Hi, small electronics and medical assembly shops keep asking us for something that cleans and activates parts before gluing or coating. I'd like our own vacuum plasma cleaner cabinet for them, with the pump inside: roll it in, connect it, use it. A batch is four levels of parts, each level at least 280 x 280 mm for parts up to 40 mm tall and 2.5 kg in all, and they want to fill the levels on a bench. Some parts are boards with chips on, so it has to be gentle, and even on every level. Count on 10 W of plasma per litre, oxygen or argon, ten minutes a batch, all day, with three and a half minutes between treatments. It should reach 0.2 mbar in under three minutes, and the chamber must stay below 60 °C in a 25 °C room. Losing power or air mustn't let the pump's oil back into the chamber.

Keep it under 800 wide, 1100 deep and 1900 high with its doors shut, and under 350 kg. It must roll, then stand firm. All four levels should sit between 700 and 1200 mm off the floor. The loading door should open at least 90 degrees, close with one hand at under 100 N, and let people see the glow. On site there's 380 V three-phase with neutral and earth at 16 A, air at 6 bar, both gases at 1 to 1.7 bar on 6 mm tube, and a KF25 exhaust line. It has to pass IEC 61010-1 and IEC 60204-1.

We'd build about 60 a year, at a middle price: not the cheapest, not a semiconductor tool. We're an ordinary vacuum equipment builder with machining, sheet metal, welding and an assembly bay, and the usual outside firms for castings, mouldings, forgings, extrusions, springs, ceramics, rubber, electronics, plating and painting.

The designer's answer:

**Four even levels**

Even treatment on four levels decides the inside of the chamber. One pair of electrodes at the walls would be simple, but the upper parts would shade the lower ones. So each level gets its own pair: an earthed tray that slides out for bench loading, and a live plate above it. The pitch is 76 mm: 45 clear for the parts, two 3 mm plates and 25 down to the live plate below. The rails leave 320 x 313 usable on each tray. Under 2.5 kg, evenly spread, a 3 mm aluminium tray sags about 0.3 mm.

A round chamber carries vacuum in thinner walls. But even the smallest stack that the brief allows, 310 wide with its rails and 259 high, needs a 404 mm bore, about a third more section than a box with 25 mm free above and below the same stack. I take a box of 350 x 350 x 360, or 44.1 litres. At 10 W per litre it needs 441 W, so I buy a 500 W generator.

A 40 kHz supply would need no tuned network, but it drives ions into the parts at higher voltage, which is wrong for boards with chips. I use 13.56 MHz and accept a matching network. I expect the plasma to look like 2 to 5 ohms. At 2 ohms, 500 W means √(500/2) = 16 A, within the 20 A of the air capacitors. The shunt capacitor then needs at most about 1150 pF, and it reaches 1300. The matcher is bolted to the chamber's rear wall, so the live rod passes straight into it and the return current stays inside bare aluminium.

The live plates rest in alumina blocks. The trays run in hard anodised aluminium rails and touch earth through bronze leaves. Gas enters through 32 holes of 0.6 mm behind the door and leaves at the rear, so it crosses every level.

**Holding the vacuum**

The chamber walls are 25 mm aluminium. A plain 25 mm plate across the 350 opening bows 0.044 x 0.101 x 350⁴ / (69 000 x 25³) = 0.06 mm, and M8 threads from outside still leave 6 mm of metal. Stainless walls of equal stiffness would add about 69 kg to chamber and door and use up the mass allowance. They would also conduct the heat worse.

At 60 a year I weld the chamber from milled plates. A casting needs a pattern and risks porosity; milling from solid turns most of a 200 kg block into chips. Welding asks for rebates that locate the plates and for bevels. The bead is unbroken on the vacuum side and only stitched outside, so nothing traps gas and a leak can be found. The sealing face is cut after welding.

Air presses the door on with 380² x 0.101 = 14.6 kN, so the latch only has to start the seal. The 7 mm cord sits in a 5.4 mm groove with a 1.1 mm gap: the latch squeezes it 0.5 mm, and vacuum shuts the gap, metal to metal, at 23%. A door on one fixed axis could not move in squarely by 1.1 mm. I add a second axis 42.5 mm along: closing the gap takes 1.5 degrees there, and the stops allow 1.7. The lever drives a bolt whose ramp pulls the door in. With 300 N along the bolt, the hand gives 300 x 17/115 = 44 N. A borosilicate window with a mesh behind its clamping ring shows the glow and keeps the RF in.

**Pump below, electronics above**

A pump beside the chamber would stand at tray height and take 200 mm of the width that electrics and gas controls need. The pump goes on the floor, on rubber mounts over a drip tray, which also keeps its 43 kg low. The chamber sits above it, the generator on a deck above that, electrics behind the right side door and gas controls behind the left. The tray levels come out at 805 to 1033 mm.

A dry pump would avoid oil, but at a middle price I choose a two-stage vane pump of 30 m³/h with oxygen-safe oil. At full speed it needs 44.1/8.3 x ln(1000/0.2) = 45 s. A 10 m³/h pump would need 135 s before any moisture leaves the parts.

The valve between pump and chamber is shut by a spring and opened by air, so losing power or air closes it. At 5 bar its 50 mm piston gives 925 N, against about 460 N of spring and 80 N of air on the bellows when the valve stands open.

The frame is welded steel tube: 40 x 40 x 2 posts and 40 x 30 x 2 rails. Two bearers carry about 85 kg of chamber and door, at roughly 16 MPa in the drilled section. Skins, doors and panels are laser-cut sheet, bent where they need edges, so they need no tooling. Bought casters have feet that screw down and lift the wheels by 10 mm.

**Getting the heat out**

Ten minutes on and three and a half off is 74% duty, or 370 W on average. The bare chamber, about 0.9 m² at 5 W/m²K, would run some 80 K above the air. Water cooling would add a connection that the site does not offer. Two finned sinks under the floor, each with a 120 mm fan, shed about 14 W/K together: 26 K above the cabinet's air. Two more fans clear the cabinet, and a thermostat cuts the generator at 60 °C.

**Who can reach what**

Emergency stop, side doors and matcher lid all open both channels of a safety relay, which drops the contactors and valves. A separate interlock board permits RF only with door, vacuum and air proved, whatever the PLC does. The wires from the mains terminals to the isolator, which stay live when it is off, run in their own orange sleeve. Each protective earth lug has a captive spring washer.

Besides the pump, generator and capacitors, I buy flow controllers, gauges, switchgear, screen, locks and seals.

**Order of assembly**

Weld and paint the cabinet, then fit casters, gas tray and pump. Build the chamber on the bench with its electrodes and pump valve, and leak-test them together. Bring it in from the front, set it on the bearers, bolt it and clamp the hose. Fit coolers, gauges, matcher, generator deck, electrical plate and controls. Then come trays and loading door, and last the rear panels and side doors, with the wiring and piping laid as each area is reached.

**Check against the brief**

- Levels: met. Four of 320 x 313, 45 clear; with 0.6 mm of rail play, a 40 mm part still clears the live plate by over 4.
- Plasma power: to be tested. The generator gives 500/44.1 = 11.3 W per litre, so the matcher and conductors may lose up to 59 W. Gentleness and evenness: to be tested.
- 0.2 mbar in three minutes: to be tested. I expect about two. The open valve disc still covers part of the side port, so the line will not pass the pump's full speed.
- Three and a half minutes between treatments: to be tested. Two for pumping and about 45 s for venting leave 45 s to change the trays. That counts on a second set of four, filled on the bench meanwhile, which the model does not have yet. Eight moves get under 6 s each; if a trial takes longer, the carrier must hold all four trays at once.
- Chamber below 60 °C: missed on paper. At 26 K over room air it reaches 51 °C, so pump, generator and coolers may warm the cabinet's air by 9 K at most. They give off up to 1400 + 300 + 370 = 2070 W, as the 1.1 kW motor draws √3 x 380 x 2.7 x 0.8 = 1400 W at full load, and the two cabinet fans move about 350 m³/h at best, or 117 W/K: that makes 18 K, and a chamber at 69 °C. Before release the coolers must be given a duct of their own that brings them room air; a test at full duty has to show that even the chamber's ceiling then stays below 60 °C. For that they must shed clearly more than 370/35 = 10.6 W/K against the duct's drag, as the ceiling's heat reaches them only down the walls. The model does not yet have this duct.
- Hot parts: the live plates may settle near 100 °C, and a hand that reaches for a tray can burn on them. So each machine comes with an insulated puller, which hooks into a tray's finger slot to draw it out and push it home, and a carrier with insulated grips, which takes the tray at the chamber's mouth: hands stay outside. Both are loose kit, which the model does not show. A hot-surface sign, a triangle of 50 mm side, is glued to the front skin right of the chamber, where the open door leaves it in sight. Puller and carrier cost some of the 45 s, and how hot the trays themselves come out has to be measured.
- Oil held back on failure: met by the spring-shut valve. Shut, about 255 N of spring and 80 N on the bellows hold it against 0.101 x π/4 x 43.5² = 150 N of air from the pump's side.
- Size: met. 695 wide over the lock handles and at most 733 over wheels that are swivelled outward, 952 deep from the door's gas elbow to the cable gland, 1724 high with the feet down, against 800, 1100 and 1900.
- Mass: met by estimate, 285 kg of the 350 allowed.
- Rolls: met, 285 kg on four casters for 250 kg each. Stands firm: the feet take the load off the wheels, but tipping is not shown. The centre of mass with the door open has to be worked out, then proved by the stability tests of IEC 61010-1.
- Level heights: met, 805 to 1043 including the feet, within 700 to 1200.
- Door: opens 104 degrees, met. Latch 44 N against 100, met by calculation; run dry it may take about 70 N, so it needs its yearly grease. Window: met, 62 mm clear, its upper half in front of the third level's gap.
- Site connections: met. At most about 7 A a phase of the 16, a regulator that brings the air down to 5 bar, 6 mm unions for both gases and a KF25 exhaust flange.
- IEC 61010-1 and IEC 60204-1: designed for, to be tested.
- Middle price: not costed; the parts list has to be priced for 60 a year before release.

Two more weak spots. The hinge's own heels stop the open door, on average only 3.6 mm from the pin. A 300 N shove at the edge, 456 mm out, puts about 19 kN on each hinge, or 97 MPa on the heel; hence the hardened pins. But beside each bush the 8 mm pin bends at about 9500 x 7/50 = 1300 MPa, near the yield of 460 HV steel. So the door needs a stop further from the pin, or a thicker pin, before release. And the plasma's 2 to 5 ohms is a guess until I measure it on the first machine.

design.py (build123d, millimetres) builds the pieces and their assembly, and ends with product, the parts list, where each made piece names the folder of its shop programs. Its other words: bodies: what moves as one, the first standing still; joins: how the copies of a body hold; joints: a tree, each at 0 in the pose drawn; stops: copies that meet at the end of a range; loops: pins that close a linkage; couples: gears, screws, belts and cables; springs: their two ends; order: each copy with the way it comes from, and how far; show: about six seconds of the product at work; along: threaded on before the wire is fixed; yearly: how many are made in a year; spec: the ratings, loads, sizes and flows of such a product; drives: what moves each axis; tools: tool points with their payload; harnesses: wires and cables with their ends, holds and runs, cut to length; tolerances: datums, sizes and fits that matter, by piece. Part 1 of 7:

FILE: design.py
"""Vacuum plasma cleaner: 44 litre chamber, four trays, 500 W at 13.56 MHz, pump in the cabinet."""

from itertools import pairwise
from math import atan, copysign, cos, degrees, pi, radians, sin, sqrt, tan

from build123d import *


X, Y, Z = Vector(1, 0, 0), Vector(0, 1, 0), Vector(0, 0, 1)
BOTH = (-1, 1)

# ---------------------------------------------------------------- standards
PITCH = {3: 0.5, 4: 0.7, 5: 0.8, 6: 1, 8: 1.25, 10: 1.5}
CLEAR = {3: 3.4, 4: 4.5, 5: 5.5, 6: 6.6, 8: 9}
COUNTERBORE = {4: 8, 5: 9.5, 6: 11}
WIDE = {3: 4, 4: 5.5, 5: 7, 6: 8, 8: 11}  # clearance holes over welded frames and across bends
REAM_STOCK, REAM_RUNOUT = 0.2, 1
M8_RELIEF_D, M8_RELIEF_L = 6.2, 2
CLINCH_HOLE = {3: 4.2, 4: 5.4, 5: 6.4}
STUD_FOOT, STUD_FOOT_D = 0.8, 13
WASHER = {6: (12, 6.4, 1.6), 8: (16, 8.4, 1.6)}  # ISO 7089: outside, bore, thickness
SHOULDER_SCREW = {5: (7, 11, 2.7, 7)}  # DIN 923: shoulder, head, its height, thread
LOCK_WASHER = {4: (7.6, 4.1, 0.9), 8: (14.8, 8.1, 2)}  # DIN 127 B, pressed flat
CONICAL_WASHER = (11, 5.3, 1.2)  # DIN 6796 for M5, pressed flat; 1.55 high when free
SCREW_VENT = 1.2  # lets the air out of blind holes in the vacuum
G18_D, G18_PITCH = 9.73, 0.907  # ISO 228 G1/8
KF = {16: (30, 17.2, 20, 16), 25: (40, 26.2, 28, 24), 40: (55, 41.2, 44.5, 38)}  # ISO 2861: outside, recess, tube, bore
KF_SEAL = {16: 18, 25: 28, 40: 42}
KF_RIM, KF_RECESS, KF_GAP, KF_SLOPE, KF_CORD = 3, 2.5, 3.9, 15, 5

# ---------------------------------------------------------------- cabinet
WIDTH, DEPTH, HEIGHT = 685, 830, 1450
HALF = WIDTH / 2
SKIN, SHEET, CORNER_GAP = 2, 1.5, 0.3
POST, RAIL_H, TUBE_WALL, TUBE_R = 40, 30, 2, 2.5
CASTER_H, CASTER_W, CASTER_PLATE, CASTER_HOLES = 88, 46, 4, 58
WHEEL_D, WHEEL_W, WHEEL_TRAIL = 54, 28, 36
FOOT_X, FOOT_ZS, FOOT_TRAVEL = 13, (15, 28, 78), 25  # heights of sole, pad and spindle; let down, it lifts the wheel by 10
FOOT_THREAD, FOOT_PITCH, ADJUSTER_D, ADJUSTER_Z, ADJUSTER_H = 12, 1.75, 38, 41, 16
CASTER_TURNS = (26, 36, 90, 90)
PAD, PAD_T = 80, 10
FRAME_Z0, FRAME_Z1 = CASTER_H + PAD_T, HEIGHT - SKIN
FRAME_Y, FRAME_Z = (SKIN + DEPTH) / 2, (FRAME_Z0 + FRAME_Z1) / 2
POST_X, POST_YS = HALF - POST / 2, (SKIN + POST / 2, DEPTH - POST / 2)
SPAN_X, SPAN_Y = WIDTH - 2 * POST, DEPTH - SKIN - 2 * POST
BASE_Z, TOP_Z = FRAME_Z0 + RAIL_H / 2, FRAME_Z1 - RAIL_H / 2
MID_Z, DECK_Z = 701, 1195  # middles of the shelf rails
FLOOR_W, FLOOR_Z = 630, BASE_Z + RAIL_H / 2
FLOOR_PLAY, FLOOR_NOTCH = 2, (22, 10)  # it passes between the welded posts, and its corners clear their fillets
LUG_L, LUG_T, PLATE_LUG_T = 40, 4, 6
CRUSH_D, CRUSH_BORE, CRUSH_HOLE = 16, WIDE[8], 16.2  # sleeves where screws pass through the bearers
WELD_VENT = 4  # lets the air out of tubes that are welded shut

SIDE_GAP, SIDE_FOLD = 3, 25
SIDE_L, SIDE_H = SPAN_Y - 2 * SIDE_GAP, TOP_Z - BASE_Z - RAIL_H - 2 * SIDE_GAP
VENT_L, VENT_W, VENT_PITCH, VENT_COUNT = 42, 4, (55, 31), (3, 12)
VENT_YS, VENT_Z = (242, 645), 390
PIVOT_IN, PIVOT_EDGE, PIVOT_D, PIVOT_BUSH_D = 11, 16, 6, 10
RIVET_NUT_D, RIVET_NUT_HEAD, RIVET_NUT_L, RIVET_NUT_THREAD = 7, 9, 9, 5.5  # M5
WELD_NUT_H, WELD_NUT_PILOT = 6.5, 10.5  # DIN 929 M8
PIVOT_FLATS, PIVOT_THREAD, PIVOT_FLANGE = 13, WELD_NUT_H + SHEET, 1.3  # the door stands on a washer, with play above it
PIVOT_Y = FRAME_Y + SIDE_L / 2 - PIVOT_EDGE
SIDE_SWING = 120  # a stay above and one below stop the door before it can lever on the post
STAY_W, STAY_T, STAY_PLAY, STAY_ARM, STAY_BOSS_D, STAY_BOSS_HOLE, STAY_THREAD = 18, 2, 0.25, 150, 10, 10.2, 9
STAY_GRIP, STAY_SEAT = STAY_T + 2 * STAY_PLAY, SHEET + STUD_FOOT
PIVOT_AT, STAY_STUD_AT, STAY_PIN_AT = Vector(HALF - PIVOT_IN, PIVOT_Y), Vector(HALF - 14, PIVOT_Y - STAY_ARM), Vector(HALF - 32, FRAME_Y)
STAY_SPANS = [(PIVOT_AT + (STAY_STUD_AT - PIVOT_AT).rotate(Axis.Z, swing) - STAY_PIN_AT).length for swing in (0, SIDE_SWING)]
STIFFENER_W, STIFFENER_L, STIFFENER_H, STIFFENER_Y = 40, 1144, 18, 440
BRACE_L, BRACE_Y, BRACE_SPACING = 660, 390, 1186  # they bear the door against its stays
LOCK_Y, LOCK_Z, LOCK_CUT, LOCK_SPINDLE = 150, 777, (26.4, 92.4), 30
STRIKE_L, CAM_L, CAM_SQUARE, CAM_PLAY = 80, 45, 7, 0.6
CAM_IN = SIDE_FOLD + LUG_T + CAM_PLAY
MAT, MAT_YS, MAT_PLAY = (166, 370, 10), (247, 640), 1  # dust filters behind the vents
HOLDER_T, HOLDER_LAP, HOLDER_WEB = 1, 12, 8
SENSOR, SENSOR_HOLES, SENSOR_EAR, SENSOR_GAP = (88, 25, 13), 78, 3, 3  # coded magnetic switches on the covers
SENSOR_Y, SENSOR_Z, SENSOR_LUG = 75, 620, (96, 48)
SENSOR_IN = SHEET + STUD_FOOT + 2 * SENSOR[2] + SENSOR_GAP

REAR_W = 669  # rear panels
UTILITY_ZS, COVER_ZS, FAN_PANEL_ZS = (104, MID_Z - 2), (MID_Z + 2, DECK_Z - 2), (DECK_Z + 2, 1442)
UTILITY_SCREW_ZS, COVER_SCREW_ZS, FAN_SCREW_ZS = (155, 405, 655), (745, 950, 1155), (1235, 1395)
FAN_XS, FAN_Z, GUARD_T = (-150, 150), 1314, 2
FAN_SIZE, FAN_T, FAN_HOLES, FAN_BORE = 120, 38, 105, 115
GLAND_AT, AIR_INLET_AT = (240, 220), (-265, 420)
HATCH_AT, HATCH, HATCH_LAP, HATCH_SIGHT = (-24, 286), (250, 270), 20, 50  # behind the pump's sight glass, filler and drain cock
REGULATOR_AT, AIR_SWITCH_AT, PILOT_AT, AIR_HOLES = (-140, 505), (10, 505), (140, 590), 24
AIR_OUT, AIR_PORT = 26, 36  # the air units' ports, from the panel and from their middles

# ---------------------------------------------------------------- controls
SCREEN_AT, SCREEN, SCREEN_CUT, SCREEN_DEPTH = (-121, 1284), (204, 146), (192, 138), 30
SCREEN_WINDOW, DISPLAY, SCREEN_CLAMPS = (185, 99), (157, 88), (176, 90)
ISOLATOR_AT, POCKET, POCKET_DEPTH = (141, 1361), 76, 20
ESTOP_AT, START_AT, STOP_AT = (259, 1361), (141, 1233), (259, 1233)
BUTTON_HOLE, BUTTON_TRAVEL = 22.3, 4  # IEC 60947-5-1
ISOLATOR_POLES = [(x, y, -62) for y in (-12, 12) for x in (-19.5, -6.5, 6.5, 19.5)]
CONTACT_POLES = [(x, y, -44) for x in (-7, 7) for y in (-7, 7)]
TOWER_AT, TOWER_HOLES, TOWER_BODY_H, TOWER_H = (183, 80), 50, 70, 264
SIGN_AT, SIGN_SIDE, SIGN_T = (272, 1080), 50, 0.3  # beside the chamber, on the side away from the hinges

# ---------------------------------------------------------------- chamber
CHAMBER_X, CHAMBER_Z, FLANGE_Y = -24, 956, -20
FLANGE_W, FLANGE_H, FLANGE_T, CORNER_R = 450, 440, 40, 15
BORE, BORE_DEPTH, WALL = 350, 360, 25
SHELL, WALL_L, WALL_Y = BORE + 2 * WALL, BORE_DEPTH - FLANGE_T, (BORE_DEPTH + FLANGE_T) / 2
BACK_Y = FLANGE_Y + BORE_DEPTH + WALL
REBATE, REBATE_PLAY, RELIEF_D = 2, 0.1, 10  # the plates locate in each other for welding
SEAM_BEVEL, CORNER_BEVEL = 4, 1.5  # on the vacuum side, where each seam is welded all along: the flange's groove, the roots of the corner fillets
STITCH_BEVEL = 3  # the air side takes only stitches, 40 in every 120, so that each joint stays open to the leak test
CHAMBER_BOLTS, BEARER_Z = (300, 240), CHAMBER_Z - SHELL / 2 - POST / 2
BEARER_L = 784
PUMP_PORT, VENT_PORT, GAUGE_PORT, SWITCH_PORT = (0, -130), (-135, -100), (150, -10), (150, -90)
STUB_PLAY, KF40_STUB, KF16_STUB = 0.1, 25, 30  # the stubs pass through the rear wall
WELD_MOATS = {size: (KF[size][2] + 6, 4, 3) for size in KF}  # bore, width, depth: on the vacuum side they leave a lip as thin as the stub
SCREEN_D, SCREEN_HOLES = 80, 68  # strainer over the pump port
DOOR_SWITCH_AT, DOOR_SWITCH_L, CHAMBER_EARTH_AT = (214, -150), 55, (90, -170)
DOOR_SWITCH_RECESS = 0.5  # under vacuum the door lands on the flange, clear of the switch
THERMOSTAT_AT, THERMOSTAT_H = (165, 130), 18
SINK_W, SINK_L, SINK_H, SINK_BASE = 116, 240, 50, 10  # two heat sinks under the floor, each with a fan, shed 7 W/K apiece
FIN_GAP, FIN_PITCH, FIN_GAPS, FIN_ROOT_R, FIN_TIP_R = 6, 8, 12, 2.5, 0.8
SINK_AT, SINK_SCREWS = [(s * 62, 25) for s in BOTH], (FAN_HOLES, 160)  # from the floor's middle

# ---------------------------------------------------------------- electrodes
SHELF_W, SHELF_L, SHELF_T, SHELF_FRONT, ELECTRODE_FRONT = 333, 313, 3, 7, 14
LEVEL_PITCH, WORK_GAP = 76, 48
TRAY_ZS = [-151 + k * LEVEL_PITCH for k in range(4)]
ELECTRODE_ZS = [z + WORK_GAP for z in TRAY_ZS]
PERFORATION, PERFORATION_PITCH, PERFORATIONS = 6, 16, (19, 16)
GUIDE_L, GUIDE_W, GUIDE_BELOW, GUIDE_ABOVE, GUIDE_SLOT = 300, 15, 13, 7, 3.6
GUIDE_SCREW_YS, GUIDE_SCREW_Z, GUIDE_GRIP, GUIDE_MOUTH = (-120, 0, 120), -7, 8, (8, 1.5)
ELECTRODE_GUIDE_L, ELECTRODE_GUIDE_R, ELECTRODE_GUIDE_YS = 30, 2, (-100, 100)  # each electrode lies, free to grow, in four alumina blocks
SOFT_WASHER, GUIDE_RECESS = (7.9, 4.2, 1), 9  # DIN 7603 A: it spreads the screw's load on the ceramic
TRAY_GUIDE_L = 336  # the trays' guides reach forward into the flange
TRAY_GUIDE_SHIFT = (TRAY_GUIDE_L - GUIDE_L) / 2
BUS_X, BUS_W, BUS_T, BUS_FOOT, LIVE_GAP = 110, 40, 5, 21, 10
EARTH_Y = SHELF_FRONT + SHELF_L  # the earthed bar stops a tray short of the live one, whichever way round it goes in
LIVE_Y = EARTH_Y + LIVE_GAP
BUS_MOUNT_ZS = [30 + k * LEVEL_PITCH for k in range(3)]
BUS_HOLE, SLIDING_HOLE = 6, 8.5  # the live bar grows 0.3 from the feed to its lowest shoulder screw, which has 0.75 of play
SLIDING_SPRING, SLIDING_GAP = (14, 7.2, 0.35), 0.5  # DIN 2093 C14, 0.8 high when free: 120 N
SLIDING_GRIP = BUS_T + SLIDING_GAP
INSULATOR_D, INSULATOR_L, SPACER_D, SPACER_L = 30, BORE_DEPTH - LIVE_Y - BUS_T, 18, BORE_DEPTH - EARTH_Y - BUS_T
*INSULATOR_AT, FEED_AT = [(-BUS_X, ELECTRODE_ZS[0] + z) for z in BUS_MOUNT_ZS]
SPACER_AT = [(BUS_X, TRAY_ZS[0] + z) for z in BUS_MOUNT_ZS]
CONTACT_T, CONTACT_W, CONTACT_R, CONTACT_SCREW_X, CONTACT_SCREW_Z = 0.3, BUS_W, 2, 12, -14
CONTACT_LINE = [(-CONTACT_T / 2, -19), (-CONTACT_T / 2, -8), (-22, 0.2), (-31, -5)]
STUD_DEPTH = 9.5
FEED_HOLE, FEED_ROD, FEED_FLANGE, FEED_INNER, FEED_COLLAR, FEED_FLATS = 32, 18, 12, 6, 10, 32
FEED_FLANGE_D, FEED_COLLAR_D, FEED_BORE = 56, 36, FEED_ROD + 0.2
FEED_THREAD, FEED_PITCH, FEED_RELIEF_D, FEED_RELIEF_L = 16, 1.5, 13.7, 2.3  # the live bar is clamped on 125 mm2 of this end
THRUST_WASHER = (37, 21, 3)  # ISO 7089
CUP_D, CUP_BORE, CUP_HOLE, CUP_GAP, CUP_EDGE = 48, 38.5, FEED_ROD + 0.6, 1, 0.5  # the alumina cup ends too close to the live bar for plasma to reach washer, springs and nut
CUP_SHADOW = (3, 1)  # depth and width of the groove at its foot, which no sputtered film bridges
DISC_SPRING, DISC_FITTED, DISC_COUNT = (35.5, 18.3, 0.9), 1.2, 3  # DIN 2093 C35.5, 2.05 high when free: 830 N, whatever the nut's torque, keep the PTFE under 2 MPa
DISC_Z = WALL + FEED_INNER + THRUST_WASHER[2]
FEED_SHOULDER = DISC_Z + DISC_COUNT * DISC_FITTED
WALL_GROOVE, ROD_GROOVE = (40, 4, 2.3), (22, 3.3, 1.9)  # bore, width, depth

# ---------------------------------------------------------------- door
DOOR_W, DOOR_T, DOOR_CHAMFER = 448, 25, 1.5
SEAL_GAP = 1.1  # the latch starts the seal with 0.5 of squeeze; the vacuum shuts this gap, metal to metal, at 23%
DOOR_Y = FLANGE_Y - SEAL_GAP
DOOR_FACE = DOOR_Y - DOOR_T
SEAL_SQUARE, SEAL_R, SEAL_CORD = 380, 30, 7
GROOVE_DEPTH, GROOVE_ROOT, GROOVE_ANGLE, GROOVE_ENTRY = 5.4, 12, 60, 13  # dovetail
GASKET_SQUARE, GASKET_R, GASKET_CORD, GASKET_DEPTH, GASKET_ROOT, GASKET_ENTRY = 410, 45, 5, 3.7, 8.5, 9.5  # the RF gasket round the seal
RING_D, RING_T, RING_BORE, RING_CIRCLE = 132, 12, 62, 110
GLASS_D, GLASS_T, SIGHT_D, MESH_T, CUSHION_T, GLASS_GAP = 86, 10, 68, 0.2, 2, 0.2
GLASS_SEAT, GLASS_RECESS = GLASS_D + 4, GLASS_GAP + GLASS_T + CUSHION_T
WINDOW_GROOVE, CUSHION_LIP, GLASS_PLAY = (74, 4, 2.1), 5, 1.2
CHANNEL_SQUARE, CHANNEL_W, CHANNEL_R, CHANNEL_DEPTH, GAS_POCKET = 264, 12, 16, 6, 13
ELBOW_THREAD, ELBOW_PITCH, ELBOW_THREAD_L, ELBOW_SEAT = 20, 1.5, 10, 2  # M20 x 1.5
SHOWER, SHOWER_SCREWS, SHOWER_HOLE, SHOWER_PITCH = 312, 292, 0.6, 30  # the holes meter the gas: the last passes 97% of what the first does
ELBOW_XS, ELBOW_OUT, ELBOW_DROP, ELBOW_R = (-287, CHAMBER_X - CHANNEL_SQUARE / 2), 28, 45, 16

HINGE_T, HINGE_H, HINGE_SPACING, KNUCKLE_H, HINGE_BLOCK_L = 14, 120, 220, 30, 64
PIN_PRESS, PIN_PLAY = 0.02, 0.05  # the bought pins are held, or run, in bores cut with under- and oversize reamers
PIN_SLIP, BUSH_PLAY = 0.02, 0.1  # the hinge pins slide in by hand; a bush's bore closes by 0.02 as it is pressed in
DOWEL_D, DOWEL_L, DOWEL_Z = 5, 16, 35  # dowels put both hinge blocks on one axis
KNUCKLE_R, LINK_KNUCKLE_R, LINK_TIP_R = 5, 6, 1
HINGE_PIN, HINGE_BUSH_D, HINGE_BUSH_L, THRUST_T, LINK_GAP = 8, 10, 12, 1, 1
HINGE_X, HINGE_Y = CHAMBER_X - (FLANGE_W + HINGE_T) / 2, DOOR_FACE - LINK_GAP - HINGE_T / 2
HINGE_ZS = [CHAMBER_Z + s * HINGE_SPACING / 2 for s in BOTH]
HINGE_SCREW_ZS, EDGE_SCREW_Y = (-50, -20, 20, 50), FLANGE_Y + 12
LINK_H, LINK_SPAN = HINGE_H - 2 * (KNUCKLE_H + THRUST_T), 42.5
DOOR_BLOCK_W, DOOR_BLOCK_SCREWS, DOOR_BLOCK_Z = 55, (40, 15), (HINGE_H - KNUCKLE_H) / 2
HEEL_LEAN, HEEL_FLOOR, SETTLE_GAP, SETTLING_PIN_L = 14, 7.7, 0.7, 100  # the open door's heels lie flat on the hinge blocks
DOOR_SWING, HEEL_NORMAL = 90 + HEEL_LEAN, X.rotate(Axis.Z, HEEL_LEAN)
HEEL_CUT = HINGE_T / 2 * (HEEL_NORMAL.X + HEEL_NORMAL.Y) - HEEL_FLOOR
LINK_HEEL = [(-HINGE_T / 2, HEEL_CUT / HEEL_NORMAL.Y - HINGE_T / 2), (HEEL_CUT / HEEL_NORMAL.X - HINGE_T / 2, -HINGE_T / 2)]
DOOR_SETTLE = round(degrees(atan(SETTLE_GAP / (DOOR_BLOCK_SCREWS[0] / 2 + 3.4))), 1)

LATCH_X, LATCH_H, LATCH_FOOT, LATCH_BODY, LATCH_SLOT = 172, 64, 4, 32, 20
LATCH_SCREW_XS, KEEPER_SCREW_X, LATCH_SCREW_Z, POST_SCREW_Z = (-22.5, 18), 46, 25, 12
LATCH_PIN, LEVER_OUT, LEVER_H, LEVER_L, LEVER_SWING, LEVER_NOTCH = 6, 26, 19, 128, 45, 2
FINGER_R, FINGER_D, FINGER_W, FINGER_LEAN, FINGER_PLAY = 17, 10, 8, 25, 0.1  # the lever's finger drives the bolt both ways
FINGER_X, FINGER_Y = FINGER_R * sin(radians(FINGER_LEAN)), FINGER_R * cos(radians(FINGER_LEAN))
BOLT_T, BOLT_XS, LATCH_WALL_X, LATCH_SPRING_XS = 12, (-13, 43), -26, (-30, -6)
SLIDE_XS, SLIDE_W, SLIDE_T, SLIDE_PLAY = (-28, 25), 28, 2, 0.2  # the bronze plate that the greased bolt runs on
ROOF_ZS, FINGER_WINDOW = (SLIDE_T + BOLT_T + 0.1, 16.5), (-12, 14)  # the base holds the bolt down from its tail to its mouth
BOLT_TRAVEL = BOLT_XS[0] - LATCH_WALL_X
BOLT_OUT, FINGER_SLOT = SLIDE_T + BOLT_T / 2, FINGER_W + 4.5
ROLLER_X, ROLLER_D, ROLLER_BORE, KEEPER_XS = 39, 12, LATCH_PIN + 0.1, (31, 55)
ROLLER_OUT = SLIDE_T + BOLT_T + ROLLER_D / 2
LATCH_XS, LATCH_POCKET_X, LATCH_POCKET_R, KEEPER_POCKET_X = (-32, 27), 19.5, 4.5, 50
KEEPER_BACK = [(20, 0), (20, LATCH_FOOT), (8, LATCH_FOOT, 6.5), (3, ROLLER_OUT + 8, 10)]
KEEPER_OUTLINE = [(KEEPER_XS[0], 0), *[(KEEPER_XS[1] + x, *rest) for x, *rest in KEEPER_BACK], (KEEPER_XS[0], ROLLER_OUT + 8, 7)]
BOLT_CHAMFER, BOLT_TAIL_R, LATCH_SPRING_BORE, KEEPER_POST_DEPTH = 0.5, 5, 8, 28
BOLT_RAMP = (3.5, 1)  # length and rise: it gets under the roller before the seal is squeezed; latched, the roller stands on the flat behind it
BOLT_NOSE = [(-8.7, -BOLT_T / 2), (0, 4.5), (0, BOLT_T / 2 - BOLT_RAMP[1]), (-BOLT_RAMP[0], BOLT_T / 2)]  # at 50 degrees, so that the door can be pushed shut
BOLT_OUTLINE = [(BOLT_XS[0], -BOLT_T / 2), *[(BOLT_XS[1] + x, z) for x, z in BOLT_NOSE], (BOLT_XS[0], BOLT_T / 2)]
LATCH_SPRING = {"wire": 0.6, "outer": 7.5, "active_coils": 10, "free_length": 34}

# ---------------------------------------------------------------- vacuum line
VALVE_BODY, VALVE_BORE, VALVE_SEAT, VALVE_LIFT, VALVE_SCREWS = 80, 58, -20, 12, 62
VALVE_LEG = VALVE_BODY / 2 + KF40_STUB  # KF40 angle valve
VALVE_MOAT = (KF[40][2], 6, 3)  # bore, width, depth: it leaves a neck of the stub's own section, for a butt weld right through
VALVE_Y, VALVE_Z = BACK_Y + KF40_STUB + KF_GAP + VALVE_LEG, CHAMBER_Z + PUMP_PORT[1]
POPPET_T, POPPET_BOSS, POPPET_THREAD, STEM_D, BONNET_D, BONNET_T = 8, 10, 11, 12, 76, 6
CYLINDER_Z, CYLINDER_BORE, PISTON_Z, PISTON_T, PISTON_BORE = 41, 50, 72, 14, 8 + PIN_PLAY
STEM_BUSH_Z, STEM_BUSH_D, STEM_BUSH_L = 51, 16, 10
CAP_Z, CAP_H, CAP_BORE, BREATHER, VALVE_SPRING_L = PISTON_Z + PISTON_T + VALVE_LIFT, 40, 38, 4, 45
CYLINDER_FLOOR, CYLINDER_LEAD, BONNET_SEAT, STEM_HOLE, AIR_WAY, BELLOWS_VENT = PISTON_Z - 2, 2, BONNET_D + 0.1, STEM_D + 0.2, 3, 2.5
BONNET_GROOVE = (63, 4, 2.3)  # bore, width, depth
POPPET_SEAL_D, POPPET_GROOVE, POPPET_ENTRY = 43.5, (7, 2.8, 55), 7.5  # root, depth and angle of the dovetail that keeps the seal in the rush of air
PISTON_GROOVE, STEM_SLOT = (45, 4), (1.5, 2)  # root and width; the slot's width and depth
VALVE_SPRING = {"wire": 4, "outer": 36, "active_coils": 4.5, "free_length": 60}
PISTON_WASHER, PISTON_RECESS = (21, 8.4, 4), 22  # DIN 7349: it lies on the stem's shoulder and spreads the nut's load in the piston
HUB_SEAT_D, HUB_SEAT_L, PISTON_LEAD = 10.4, 2.2, 0.3  # the hub seal lies over the washer, on the plain stem
VALVE_BELLOWS = {"kind": "welded", "outer": 40, "inner": 24, "ply": 0.13, "folds": 32}
LIP_H, LIP_T, LIP_NECK = 4, 0.4, 34  # the undercut lips on poppet and bonnet, to which the end folds of the bellows are edge-welded
VALVE_BELLOWS_ZS = (VALVE_SEAT + POPPET_T + LIP_H, VALVE_BODY / 2 - LIP_H)
PUMP_BELLOWS = {"kind": "formed", "outer": 52, "inner": 40, "ply": 0.2, "folds": 36}
EXHAUST_BELLOWS = {"kind": "formed", "outer": 35, "inner": 25, "ply": 0.15, "folds": 26}
MOUNT_H, MOUNT_THREAD, DRIP_TRAY = 30, 10, (260, 600, 20)
PUMP_Z = FLOOR_Z + SKIN + SHEET + MOUNT_H
PUMP_AXIS, PUMP_INLET_H, PUMP_OUTLET_Y, PUMP_OUTLET_H = 115, 290, 120, 260
PUMP_FOOT_X, PUMP_FOOT_YS, PUMP_GLAND = 85, (-130, 190), (63, -140, 210)
FILTER_OUT, FILTER_UP, FILTER_DRAIN, OIL_RETURN = 85, 150, (-64, 0, 40), (-92, 25, 200)
EXHAUST_Y, EXHAUST_Z = VALVE_Y + PUMP_OUTLET_Y + FILTER_OUT + KF_GAP, PUMP_Z + PUMP_OUTLET_H + KF_GAP + FILTER_UP
HOSE_END, EXHAUST_IN, EXHAUST_OUT, EXHAUST_CIRCLE, EXHAUST_FLANGE = 30, 35, 30, 54, (66, 6)
PUMP_BELLOWS_L, PIPE_D, PIPE_WALL = 150, 44.45, 1.6  # 1 3/4 inch tube
HOSE_ZS = (PUMP_Z + PUMP_INLET_H + KF_GAP, VALVE_Z - VALVE_LEG - KF_GAP)
CUFF_L, CUFF_LIP = 8, 0.6
PUMP_BELLOWS_ZS = [HOSE_ZS[0] + HOSE_END + CUFF_L + z for z in (0, PUMP_BELLOWS_L)]
EXHAUST_BELLOWS_YS = (EXHAUST_Y + HOSE_END + CUFF_L, DEPTH - EXHAUST_IN - CUFF_L)
VENT_LIFT, GAUGE_L = 3, 105

# ---------------------------------------------------------------- gas tray
SHELF_Y0 = 12  # front edge of the gas tray and the deck
GAS_X, GAS_W, GAS_LINE_X, GAS_SCREW_X, GAS_BACK_H = -250, 102, 19, 37, 45
GAS_Z = MID_Z + RAIL_H / 2 + SKIN
MFC_Y, MFC_L, MFC_H, GAS_AXIS, MFC_HOLES = 560, 124, 126, 12.7, (18, 69)
MANIFOLD_Y, MANIFOLD, MANIFOLD_SCREWS, MANIFOLD_POCKET = 420, (76, 46, 32), (31, 12), 11
CARTRIDGE_D, CARTRIDGE_PITCH, CARTRIDGE_THREAD, ORIFICE, GAS_WAY, GAS_GALLERY = 16, 1, 9, 2.5, 4, 5
GAS_TUBE, TUBE_SOCKET, FITTING_L, UNION_IN, GAS_LIFT = 6, 12, 22, 26, 1.5
LINK_TUBE_YS = (MANIFOLD_Y + MANIFOLD[1] / 2 + FITTING_L - TUBE_SOCKET, MFC_Y - MFC_L / 2 + TUBE_SOCKET)
GAS_FILTER_L, GAS_FILTER_Y = 70, (MFC_Y + MFC_L / 2 + DEPTH - UNION_IN) / 2
INLET_TUBE_YS = (MFC_Y + MFC_L / 2 - TUBE_SOCKET, GAS_FILTER_Y + GAS_FILTER_L / 2 - TUBE_SOCKET)  # where the tubes before and behind the filter start
INLET_TUBE_L = DEPTH - UNION_IN + TUBE_SOCKET - INLET_TUBE_YS[1]

# ---------------------------------------------------------------- RF
DECK_XS, DECK_SCREW_XS = (-301, 176), (GAS_X - GAS_SCREW_X, 160)
GENERATOR_AT, GENERATOR, GENERATOR_HOLES = (-120, 440), (240, 420, 133), (262, 360)
GENERATOR_JACK, GENERATOR_INLET, N_PLUG_END = (90, GENERATOR[1] / 2, 95), (90, GENERATOR[1] / 2 + 3, 30), 44
GENERATOR_CONTROL = (40, GENERATOR[1] / 2 + 5, 95)
MATCH_W, MATCH_L, MATCH_H, LID_FOLD, LID_END_FOLD = 280, 330, 150, 30, 20
CAPACITOR_X, CAPACITOR_Z, CAPACITOR_YS = 85, 52, (67, 167)
CAPACITOR_L, VANE_T, FIRST_VANE = CAPACITOR_YS[1] - CAPACITOR_YS[0], 0.8, 8
TUNE_VANES, LOAD_VANES = (21, 4), (30, 2.8)  # count and pitch; with 40 nH in its strap, the load capacitor reaches 0.8 to 47 ohms
END_PLATE_T, END_PLATE_TOP, TERMINAL_X = 10, 82, 28
MATCH_X, MATCH_Z = CHAMBER_X + FEED_AT[0] + CAPACITOR_X, CHAMBER_Z + FEED_AT[1] - CAPACITOR_Z
MATCH_SCREWS = [(x, z) for x in (-124, 60) for z in (25, 125)]
LID_SCREW_YS, LID_SCREW_Z = (40, 190, 290), 139
PARTITION_Y, PARTITION_SCREW_XS, PARTITION_SCREW_Y = 212, (-40, 40), 226
MOTOR_HOLES, COUPLING_Y, COUPLING_L = 31, 176, 32  # NEMA 17
COUPLING_D, COUPLING_BORES, COUPLING_SEAT = 18, (6, 5), 12.5
STRAP_W, STRAP_T, STRAP_REACH = 16, 1, PARTITION_Y - CAPACITOR_YS[1]
STRAP_DROP = END_PLATE_TOP - CAPACITOR_Z
DETECTOR_X, DETECTOR_Z, DETECTOR_BOSS, DETECTOR_SCREWS = CAPACITOR_X + TERMINAL_X, END_PLATE_TOP + STRAP_T + STRAP_DROP, 4, 28
COIL_D, COIL_WIRE, COIL_TURNS, COIL_FLAT, COIL_EYE = 50, 5, 7, 21, 7
COIL_REACH, COIL_PITCH = CAPACITOR_X - TERMINAL_X, CAPACITOR_L / COIL_TURNS
SOCKET_AT, SOCKET_IN, SOCKET_OUT = (-22, 70), 9, 14
MATCH_BOARD, MATCH_BOARD_Y, BOARD_T, BOARD_EDGE, BOARD_HOLE, BOARD_POST = (110, 80), 280, 1.6, 5, 3.2, 10
LEG_Y, LEG_W, LEG_FOLD, LEG_SCREWS = 655, 60, 30, 36
LEG_X = CHAMBER_X - CHAMBER_BOLTS[0] / 2
MATCH_FAN_SIZE, MATCH_FAN_T, MATCH_FAN_HOLES, MATCH_FAN_BORE = 80, 25, 71.5, 76
MATCH_FAN_Y, MATCH_FAN_Z, GRILLE_PITCH, GRILLE_SLOTS = 115, 62, 8, (36, 56, 66, 72, 74, 72, 66, 56, 36)
LID_SENSOR_Y, LID_MAGNET_Z, LID_BRACKET_Z = 115, 134, 96
LID_SENSOR_RISE, LID_SENSOR_OUT = LID_MAGNET_Z - LID_BRACKET_Z, SKIN + 2 * SENSOR[2] + SENSOR_GAP

# ---------------------------------------------------------------- electrical plate
PANEL_X, PANEL_Z, PANEL_W, PANEL_H = 190, (MID_Z + DECK_Z) / 2, 732, 546
PANEL_FOLD, HEMMED_FOLD, HEM_L, HEM_R = 20, 25, 8, 1.6
PANEL_SCREWS = (SPAN_Y - LUG_L, DECK_Z - MID_Z)
DIN_H = 7.5  # EN 60715 rail 35 x 7.5
CONTROL_ROW, POWER_ROW, TERMINAL_ROW = 166, -6, -155
DIN_L, SHORT_DIN_L, SHORT_DIN_U = 600, 400, 100
DUCT_W, DUCT_H, DUCT_L, DUCT_VS, DUCT_PITCH, RISER_L, RISER_U = 30, 60, 620, (-90, 80, 252), 20, 450, 330
INTERLOCK_BOARD, INTERLOCK_U = (160, 80), -210
INTERLOCK_TERMINALS = {  # place along the board, its upper (1) or lower (-1) edge, nets
    "J1": (50, 1, "SAFE_24V 0V"),
    "J2": (30, 1, "PILOT_ON VENT_ON GAS2_ON GAS1_ON"),
    "J3": (-30, 1, "AIR_OK VACUUM_OK DOOR_SHUT"),
    "J4": (-50, 1, "RF_PERMIT RF_LOOP"),
    "J5": (-50, -1, "SENSOR_24V 0V DOOR_SHUT"),
    "J6": (-30, -1, "SENSOR_24V VACUUM_OK SENSOR_24V AIR_OK"),
    "J7": (30, -1, "GAS1 0V GAS2 0V"),
    "J8": (50, -1, "VENT 0V PILOT 0V"),
}
TERMINAL_H, TERMINAL_D, WIRE_ENTRY, TIE_MOUNT_H = 48, 42, 22, 5
SIGNAL_PITCH, MAINS_PITCH = 5.2, 8.2
DEVICES = {  # name, place along the rail, row, width, height, depth, poles, front
    "A1": ("PLC", -200, CONTROL_ROW, 150, 90, 80, 24, "window"),
    "A2": ("Analogue module", -97.5, CONTROL_ROW, 55, 90, 80, 10, "window"),
    "K3": ("Safety relay", -30, CONTROL_ROW, 45, 90, 105, 8, "window"),
    "K4": ("Phase monitor", 20, CONTROL_ROW, 22.5, 90, 68, 3, "dial"),
    "Q4": ("Control breaker", 70, CONTROL_ROW, 36, 82, 70, 2, "toggles"),
    "Q3": ("Generator breaker", 110, CONTROL_ROW, 36, 82, 70, 2, "toggles"),
    "Q2": ("Pump breaker", 160, CONTROL_ROW, 45, 90, 78, 3, "dial"),
    "Q1": ("Main breaker", 230, CONTROL_ROW, 72, 82, 70, 4, "toggles"),
    "G1": ("Power supply", 40, POWER_ROW, 40, 90, 105, 4, "vents"),
    "XP": ("Plus block", -72, POWER_ROW, 50, 60, 42, 10, None),
    "XM": ("Minus block", -20, POWER_ROW, 50, 60, 42, 10, None),
    "K2": ("Generator contactor", 110, POWER_ROW, 45, 77, 84, 5, "window"),
    "K1": ("Pump contactor", 170, POWER_ROW, 45, 77, 84, 5, "window"),
    "Z1": ("Mains filter", 260, TERMINAL_ROW, 24, 56, 68, 3, None),
}
INSTRUMENTS = {  # the cores of each screened cable: net, pin of its plug, pole on the plate
    "generator": [("RF_LOOP", 10, "J4.2"), ("RF_PERMIT", 11, "J4.1"), ("RF_ON", 4, "A1.b17"), ("RF_SET", 5, "A2.b4"), ("FORWARD", 3, "A2.b5"), ("REFLECTED", 2, "A2.b6"), ("COMMON", 6, "A2.b7")],
    "matcher": [("+24V", 1, "XP.b4"), ("0V", 3, "XM.b6"), ("BUS_A", 2, "A1.t11"), ("BUS_B", 4, "A1.t12")],
    "gauge": [("+24V", 3, "XP.b5"), ("0V", 4, "XM.b7"), ("PRESSURE", 5, "A2.b1"), ("COMMON", 8, "A2.b2")],
    "flow1": [("+24V", 3, "XP.b6"), ("0V", 4, "XM.b8"), ("FLOW1_SET", 6, "A2.t1"), ("FLOW1", 2, "A2.t2"), ("COMMON", 7, "A2.t3")],
    "flow2": [("+24V", 3, "XP.b7"), ("0V", 4, "XM.t7"), ("FLOW2_SET", 6, "A2.t7"), ("FLOW2", 2, "A2.t8"), ("COMMON", 7, "A2.t9")],
}
DRAIN_WIRES = {"generator": (15, "A2.b8"), "matcher": (5, "A1.t13"), "gauge": (9, "A2.b3"), "flow1": (9, "A2.t4"), "flow2": (9, "A2.t10")}  # of the screens: the plug's chassis pin, the module's functional earth
CONDUCTORS = {unit: [*cores, ("SHIELD", *DRAIN_WIRES[unit])] for unit, cores in INSTRUMENTS.items()}
PLAIN_CIRCUITS = {  # unscreened: net, pole on the plate or on the emergency stop
    "matcher fan": [("+24V", "XP.t8"), ("0V", "XM.t8")],
    "matcher lid": [("DOORS_1", None), ("S12", "K3.t2"), ("DOORS_2", None), ("S22", "K3.t4")],
    "cut-out": [("GENERATOR_ON", "A1.b6"), ("CHAMBER_COOL", "K3.b7")],
    "side doors": [("STOP_1", "estop.2"), ("DOORS_1", "X3.t33"), ("STOP_2", "estop.4"), ("DOORS_2", "X3.t35")],
}
FIELD_POLES = [(unit, *core) for unit, cores in CONDUCTORS.items() for core in cores]
FIELD_POLES += [(unit, net, None, pin) for unit, wires in PLAIN_CIRCUITS.items() for net, pin in wires]
TERMINAL_STRIPS = {  # place of the first terminal, pitch, kinds
    "X1": (149, MAINS_PITCH, ["Mains"] * 3 + ["Earth"] * 4 + ["Mains"] * 4),
    "X2": (-61, SIGNAL_PITCH, ["Signal"] * 15 + ["Fuse", "Signal"] * 4),
    "X3": (-291, SIGNAL_PITCH, [{"+24V": "Fuse", "SHIELD": "Shield"}.get(net, "Signal") for _, net, _, _ in FIELD_POLES]),
}
TERMINALS = [(strip, kind, first + k * pitch) for strip, (first, pitch, kinds) in TERMINAL_STRIPS.items() for k, kind in enumerate(kinds)]
END_CLAMP_US = [first + k * pitch + s * (pitch + SIGNAL_PITCH) / 2 for first, pitch, kinds in TERMINAL_STRIPS.values() for k, s in ((0, -1), (len(kinds) - 1, 1))]
CORD_D, RING_LUG_T = 10.6, 1.2
EARTH_WASHER_D, EARTH_WASHER_T, EARTH_NUT_H = 14, 1.5, 5.2  # a captive conical spring washer (DIN 6796, pressed flat) secures each protective earth lug, as IEC 61010-1 asks


# ================================================================ features
def at(point, z=Z, x=None):
    """A place with its own z axis, and x axis if that matters."""
    return Plane(origin=point, x_dir=x, z_dir=z).location


def corners(a, b, u=0, v=0):
    """The corners of a rectangle a x b about (u, v)."""
    return [(u + i * a / 2, v + j * b / 2) for j in BOTH for i in BOTH]


def bolt_circle(d, count, u=0, v=0):
    return [(u + d / 2 * cos(2 * pi * k / count), v + d / 2 * sin(2 * pi * k / count)) for k in range(count)]


def block(x, y, z, mode=Mode.ADD):
    """A box. Each side is a pair (from, to), or a length about 0."""
    spans = [s if isinstance(s, tuple) else (-s / 2, s / 2) for s in (x, y, z)]
    with Locations(tuple((a + b) / 2 for a, b in spans)):
        Box(*(abs(b - a) for a, b in spans), mode=mode)


def rod(d, length, starts=((0, 0, 0),), along=Z, mode=Mode.ADD):
    with Locations(*[at(p, along) for p in starts]):
        Cylinder(d / 2, length, align=(Align.CENTER, Align.CENTER, Align.MIN), mode=mode)


def drill(d, depth, mouths=((0, 0, 0),), along=Z):
    rod(d, depth, mouths, along, Mode.SUBTRACT)


def tap(d, depth, mouths=((0, 0, 0),), along=Z, pitch=None):
    """Blind tapped holes, drilled three pitches deeper than the thread."""
    pitch = pitch or PITCH[d]
    drill(d, depth, mouths, along)
    drill(round(d - pitch, 1), depth + 3 * pitch, mouths, along)


def ream(d, depth, mouths=((0, 0, 0),), along=Z):
    """Blind reamed holes, drilled a little deeper."""
    drill(d, depth, mouths, along)
    drill(d - REAM_STOCK, depth + REAM_RUNOUT, mouths, along)


def outline(points, plane=Plane.XY):
    """A polygon; a third number rounds that corner."""
    with BuildSketch(plane) as sketch:
        Polygon(*[p[:2] for p in points], align=None)
        for u, v, *radius in points:
            if radius:
                fillet(sketch.vertices().sort_by_distance((u, v))[0], radius[0])
    return sketch.sketch


def prism(points, z, plane=Plane.XY, mode=Mode.ADD):
    z0, z1 = z if isinstance(z, tuple) else (-z / 2, z / 2)
    extrude(outline(points, plane.offset(z0)), z1 - z0, dir=plane.z_dir, mode=mode)


def slab(a, b, radius, z, middles=((0, 0),), plane=Plane.XY, mode=Mode.ADD):
    """A rectangle with round corners, extruded over z."""
    z0, z1 = z if isinstance(z, tuple) else (-z / 2, z / 2)
    with BuildSketch(plane.offset(z0)) as sketch:
        with Locations(*middles):
            RectangleRounded(a, b, radius)
    extrude(sketch.sketch, z1 - z0, dir=plane.z_dir, mode=mode)


def slots(length, width, thickness, middles, turn=0):
    with BuildSketch() as sketch:
        with Locations(*middles):
            SlotOverall(length, width, rotation=turn)
    extrude(sketch.sketch, thickness, dir=Z, mode=Mode.SUBTRACT)


def vent_bank(u, v, thickness, count=VENT_COUNT):
    grid = [[(k - (n - 1) / 2) * pitch for k in range(n)] for n, pitch in zip(count, VENT_PITCH)]
    slots(VENT_L, VENT_W, thickness, [(u + a, v + b) for a in grid[0] for b in grid[1]])


def hexagon(flats, z, mode=Mode.ADD):
    with BuildSketch(Plane.XY.offset(z[0])) as sketch:
        RegularPolygon(flats / 2, 6, major_radius=False)
    extrude(sketch.sketch, z[1] - z[0], dir=Z, mode=mode)


def turned(profile, origin=(0, 0, 0), along=Z, mode=Mode.ADD):
    """A profile of (radius, height) points, revolved."""
    radial = Y if abs(along.X) > 0.5 else X
    revolve(outline(profile, Plane(origin, radial, radial.cross(along))), Axis(origin, along), mode=mode)


def groove(bore, width, depth, origin, along):
    """The groove of a face seal."""
    turned([(bore / 2, 0), (bore / 2 + width, 0), (bore / 2 + width, depth), (bore / 2, depth)], origin, along, Mode.SUBTRACT)


def dovetail(root, depth, angle, middle=0):
    """The section of a groove that holds its seal."""
    mouth = root / 2 - depth / tan(radians(angle))
    return [(middle - mouth, 0), (middle + mouth, 0), (middle + root / 2, depth), (middle - root / 2, depth)]


def pan(a, b, t, left=0, right=0, front=0, back=0):
    """Sheet of outside size a x b on z = 0, with flanges of these heights bent up at a radius of one thickness; neighbours close the corner between them."""
    xs = (-a / 2 + 2 * t * bool(left), a / 2 - 2 * t * bool(right))
    ys = (-b / 2 + 2 * t * bool(front), b / 2 - 2 * t * bool(back))
    block(xs, ys, (0, t))
    sides = [(left, (xs[0], ys[0]), -X, ys), (back, (xs[0], ys[1]), Y, xs), (right, (xs[1], ys[1]), X, ys), (front, (xs[1], ys[0]), -Y, xs)]
    for k, (height, start, out, span) in enumerate(sides):
        if height:
            plane, length = Plane((*start, 2 * t), out, out.cross(Z)), span[1] - span[0]
            before, after = ((t - CORNER_GAP) * bool(sides[(k + step) % 4][0]) for step in BOTH)
            with BuildSketch(plane) as bend:
                Circle(2 * t)
                Circle(t, mode=Mode.SUBTRACT)
                Rectangle(2 * t, 2 * t, align=(Align.MIN, Align.MAX), mode=Mode.INTERSECT)
            extrude(bend.sketch, length, dir=plane.z_dir)
            prism([(t, 0), (2 * t, 0), (2 * t, height - 2 * t), (t, height - 2 * t)], (-before, length + after), plane)


def strip(line, t, radius):
    """The outline of a strip about a middle line that is bent at this radius."""
    points = [Vector(p) for p in line]
    ways = [(b - a).normalized() for a, b in zip(points, points[1:])]
    sides = {s: [] for s in BOTH}
    for point, into, out in zip(points, ways[:1] + ways, ways + ways[-1:]):
        mitre, turn = Z.cross(into + out) / (1 + into.dot(out)), into.cross(out).Z
        for s, side in sides.items():
            corner = point + mitre * s * t / 2
            side.append((corner.X, corner.Y, radius - s * copysign(t / 2, turn)) if turn else (corner.X, corner.Y))
    return sides[-1] + sides[1][::-1]


def box_tube(a, b, length, plane):
    slab(a, b, TUBE_R, length, plane=plane)
    slab(a - 2 * TUBE_WALL, b - 2 * TUBE_WALL, TUBE_R - TUBE_WALL, length, plane=plane, mode=Mode.SUBTRACT)


def kf_flange(size, length, face=(0, 0, 0), out=Z):
    """A KF flange that looks along out, with its tube behind it."""
    outside, recess, tube, bore = (d / 2 for d in KF[size])
    neck = KF_RIM + (outside - tube) * tan(radians(KF_SLOPE))
    turned([(bore, -length), (tube, -length), (tube, -neck), (outside, -KF_RIM), (outside, 0), (recess, 0), (recess, -KF_RECESS), (bore, -KF_RECESS)], face, out)


def stub_port(size, middles):
    """Bores through the rear wall for KF stubs, each with its weld lip on the vacuum side."""
    drill(KF[size][2] + STUB_PLAY, WALL, middles)
    for middle in middles:
        groove(*WELD_MOATS[size], (*middle, WALL), -Z)


# ================================================================ standard parts
def shank(d, length):
    tip = min(0.12 * d, 0.6)
    turned([(0, 0), (d / 2, 0), (d / 2, tip - length), (d / 2 - tip, -length), (0, -length)])


def make_cap_screw(d, length):  # ISO 4762
    head, key = {3: (5.5, 2.5), 4: (7, 3), 5: (8.5, 4), 6: (10, 5), 8: (13, 6)}[d]
    with BuildPart() as screw:
        turned([(0, 0), (head / 2, 0), (head / 2, 0.9 * d), (0.45 * head, d), (0, d)])
        shank(d, length)
        hexagon(key, (0.45 * d, d), Mode.SUBTRACT)
    return screw.part


def make_button_screw(d, length):  # ISO 7380
    head, key = {3: (5.7, 2), 4: (7.6, 2.5), 5: (9.5, 3), 6: (10.5, 4), 8: (14, 5)}[d]
    high = 0.55 * d
    with BuildPart() as screw:
        with BuildSketch(Plane.XZ):
            with BuildLine():
                Polyline((0.6 * key, high), (0, high), (0, 0), (head / 2, 0), (head / 2, 0.15 * high))
                RadiusArc((head / 2, 0.15 * high), (0.6 * key, high), -0.5 * head)
            make_face()
        revolve(axis=Axis.Z)
        shank(d, length)
        hexagon(key, (0.4 * high, high), Mode.SUBTRACT)
    return screw.part


def make_set_screw(d, length):  # ISO 4026
    with BuildPart() as screw:
        shank(d, length)
        hexagon(d / 2, (-0.39 * length, 0), Mode.SUBTRACT)
    return screw.part


def make_shoulder_screw(d, grip):  # DIN 923
    shoulder, head, high, thread_l = SHOULDER_SCREW[d]
    with BuildPart() as screw:
        turned([(0, -grip), (shoulder / 2, -grip), (shoulder / 2, 0), (head / 2, 0), (head / 2, high), (0, high)])
        shank(d, grip + thread_l)
        block(head, d / 4, (high / 2, high), Mode.SUBTRACT)
    return screw.part


def make_vented(plain):
    with BuildPart() as screw:
        add(plain)
        Hole(SCREW_VENT / 2)
    return screw.part


def make_weld_stud(d, length):  # with a wide foot
    with BuildPart() as stud:
        turned([(0, 0), (STUD_FOOT_D / 2, 0), (STUD_FOOT_D / 2, STUD_FOOT), (d / 2, STUD_FOOT), (d / 2, length), (0, length)])
    return stud.part


def make_nut(d, flats, high):
    with BuildPart() as nut:
        hexagon(flats, (0, high))
        turned([(d / 2, 0), (flats / 2, 0), (0.6 * flats, 0.08 * flats), (0.6 * flats, high - 0.08 * flats), (flats / 2, high), (d / 2, high)], mode=Mode.INTERSECT)
    return nut.part


def make_locking_nut(d):  # ISO 7040, with a nylon insert
    flats, high, top = {4: (7, 3.2, 5), 6: (10, 5.2, 7), 8: (13, 6.8, 9.2)}[d]
    plain = make_nut(d, flats, high)
    with BuildPart() as nut:
        add(plain)
        turned([(d / 2, high), (0.47 * flats, high), (0.4 * flats, top), (d / 2, top)])
    return nut.part


def make_earth_nut():
    plain = Pos(0, 0, EARTH_WASHER_T) * make_nut(6, 10, EARTH_NUT_H)
    with BuildPart() as nut:
        add(make_sleeve(EARTH_WASHER_D, WASHER[6][1], EARTH_WASHER_T))
        add(plain)
    return nut.part


def make_earth_screw():
    plain = Pos(0, 0, EARTH_WASHER_T) * make_button_screw(6, 12)
    with BuildPart() as screw:
        rod(EARTH_WASHER_D, EARTH_WASHER_T)
        add(plain)
    return screw.part


def make_sleeve(outside, bore, length):
    with BuildPart() as sleeve:
        rod(outside, length)
        drill(bore, length)
    return sleeve.part


def make_coil_spring(spring, length):
    return make_sleeve(spring["outer"], spring["outer"] - 2 * spring["wire"], length)

def make_bellows(bellows, length):
    return make_sleeve(bellows["outer"], bellows["inner"], length)


def make_rivet_nut():  # M5, countersunk, as set in a tube's wall
    head, body, bulge = RIVET_NUT_HEAD / 2, RIVET_NUT_D / 2, -TUBE_WALL - 1.2
    with BuildPart() as nut:
        turned([(3, 0), (head, 0), (body, body - head), (body, -TUBE_WALL), (head, -TUBE_WALL), (head, bulge), (body, bulge), (body, -RIVET_NUT_L), (2.5, -RIVET_NUT_L), (2.5, RIVET_NUT_THREAD - RIVET_NUT_L), (3, bulge)])
    return nut.part


def rivet_nut_holes(mouths, along):
    head, body = RIVET_NUT_HEAD / 2, RIVET_NUT_D / 2
    for mouth in mouths:
        turned([(0, 0), (head, 0), (body, head - body), (body, TUBE_WALL), (0, TUBE_WALL)], mouth, along, Mode.SUBTRACT)


def make_weld_nut():  # DIN 929 M8
    with BuildPart() as nut:
        hexagon(14, (0, WELD_NUT_H))
        rod(WELD_NUT_PILOT, 0.9, along=-Z)
        drill(8, 2 * WELD_NUT_H, [(0, 0, WELD_NUT_H)], -Z)
    return nut.part


def make_pin(d, length):  # ISO 2338
    with BuildPart() as pin:
        rod(d, length)
        chamfer(pin.edges().filter_by(GeomType.CIRCLE), 0.1 * d)
    return pin.part


def make_o_ring(bore, cord):
    with BuildPart() as ring:
        Torus((bore + cord) / 2, cord / 2)
    return ring.part


def make_clinch_nut(d):
    (body, high), neck = {3: (6.3, 1.5), 4: (7.9, 2), 5: (8.7, 2)}[d], CLINCH_HOLE[d]
    with BuildPart() as nut:
        turned([(d / 2, -0.9), (neck / 2, -0.9), (neck / 2, 0), (body / 2, 0), (body / 2, high), (d / 2, high)])
    return nut.part


def make_centring_ring(size):  # KF ring
    lip, bore, web, half = (KF[size][1] - 0.2) / 2, KF[size][3] / 2, KF_SEAL[size] / 2, KF_GAP / 2
    with BuildPart() as ring:
        turned([(bore, -half - 2), (lip, -half - 2), (lip, -half), (web, -half), (web, half), (lip, half), (lip, half + 2), (bore, half + 2)])
    return ring.part


def make_kf_clamp(size, side):  # KF clamp: the jaw with the swing bolt (-1), or the one under the wing nut (1)
    rim, inner = KF[size][0] / 2, KF[size][2] / 2 + 1.5
    root, outer = rim + 2.25, rim + 7
    mouth, floor = (KF_GAP / 2 + KF_RIM + (rim - r) * tan(radians(KF_SLOPE)) for r in (inner, root))
    with BuildPart() as clamp:
        turned([(inner, -8), (outer, -8, 2), (outer, 8, 2), (inner, 8), (inner, mouth), (root, floor), (root, -floor), (inner, -mouth)])
        rod(11, 12, [(-outer - 2, 0, -6)])
        slab(15, 18, 3, 12, [(outer + 4.5, 0)])
        block((0, 2 * outer), 2, 16, Mode.SUBTRACT)
        rod(5, 38, [(outer + 6, -11, 0)], Y)
        rod(10, 8, [(outer + 6, 9, 0)], Y)
        prism([(12, -4), (22, -14, 2), (28, -9, 2), (19, 0), (28, 9, 2), (22, 14, 2), (12, 4)], (outer + 4.8, outer + 7.2), Plane.YZ)
        split(bisect_by=Plane((0, 0, 0), z_dir=side * Y))
    return clamp.part


# ================================================================ frame and skins
def make_caster_pad():
    with BuildPart() as pad:
        slab(PAD, PAD, TUBE_R, (0, PAD_T))
        drill(6, PAD_T, corners(CASTER_HOLES, CASTER_HOLES))
    return pad.part


def make_front_post():
    with BuildPart() as post:
        box_tube(POST, POST, FRAME_Z1 - FRAME_Z0, Plane.XY)
        drill(WELD_VENT, TUBE_WALL, [(0, POST / 2, FRAME_Z0 + PAD - FRAME_Z)], -Y)
    return post.part


def make_rear_post():
    with BuildPart() as post:
        box_tube(POST, POST, FRAME_Z1 - FRAME_Z0, Plane.XY)
        rivet_nut_holes([(0, POST / 2, z - FRAME_Z) for z in UTILITY_SCREW_ZS + COVER_SCREW_ZS + FAN_SCREW_ZS], -Y)
    return post.part


def make_side_rail():
    with BuildPart() as rail:
        box_tube(POST, RAIL_H, SPAN_Y, Plane.XZ)
        drill(PIVOT_BUSH_D, TUBE_WALL, [(PIVOT_IN - POST / 2, s * (PIVOT_Y - FRAME_Y), RAIL_H / 2) for s in BOTH], -Z)  # serves either hand
        drill(STAY_BOSS_HOLE, RAIL_H, [(POST_X - STAY_PIN_AT.X, 0, RAIL_H / 2)], -Z)
    return rail.part


def make_cross_rail():
    with BuildPart() as rail:
        box_tube(POST, RAIL_H, SPAN_X, Plane.YZ)
        drill(WELD_VENT, TUBE_WALL, [(PAD - SPAN_X / 2, 0, -RAIL_H / 2)])
    return rail.part


def make_shelf_rail():
    with BuildPart() as rail:
        box_tube(POST, RAIL_H, SPAN_X, Plane.YZ)
        rivet_nut_holes([(x, 0, RAIL_H / 2) for x in (*DECK_SCREW_XS, GAS_X + GAS_SCREW_X)], -Z)
    return rail.part


def make_pump_bearer():
    with BuildPart() as bearer:
        box_tube(POST, RAIL_H, SPAN_Y, Plane.XZ)
        drill(CRUSH_HOLE, RAIL_H, [(0, VALVE_Y + y - FRAME_Y, -RAIL_H / 2) for y in PUMP_FOOT_YS])
        drill(WELD_VENT, TUBE_WALL, [(0, 0, -RAIL_H / 2)])
    return bearer.part
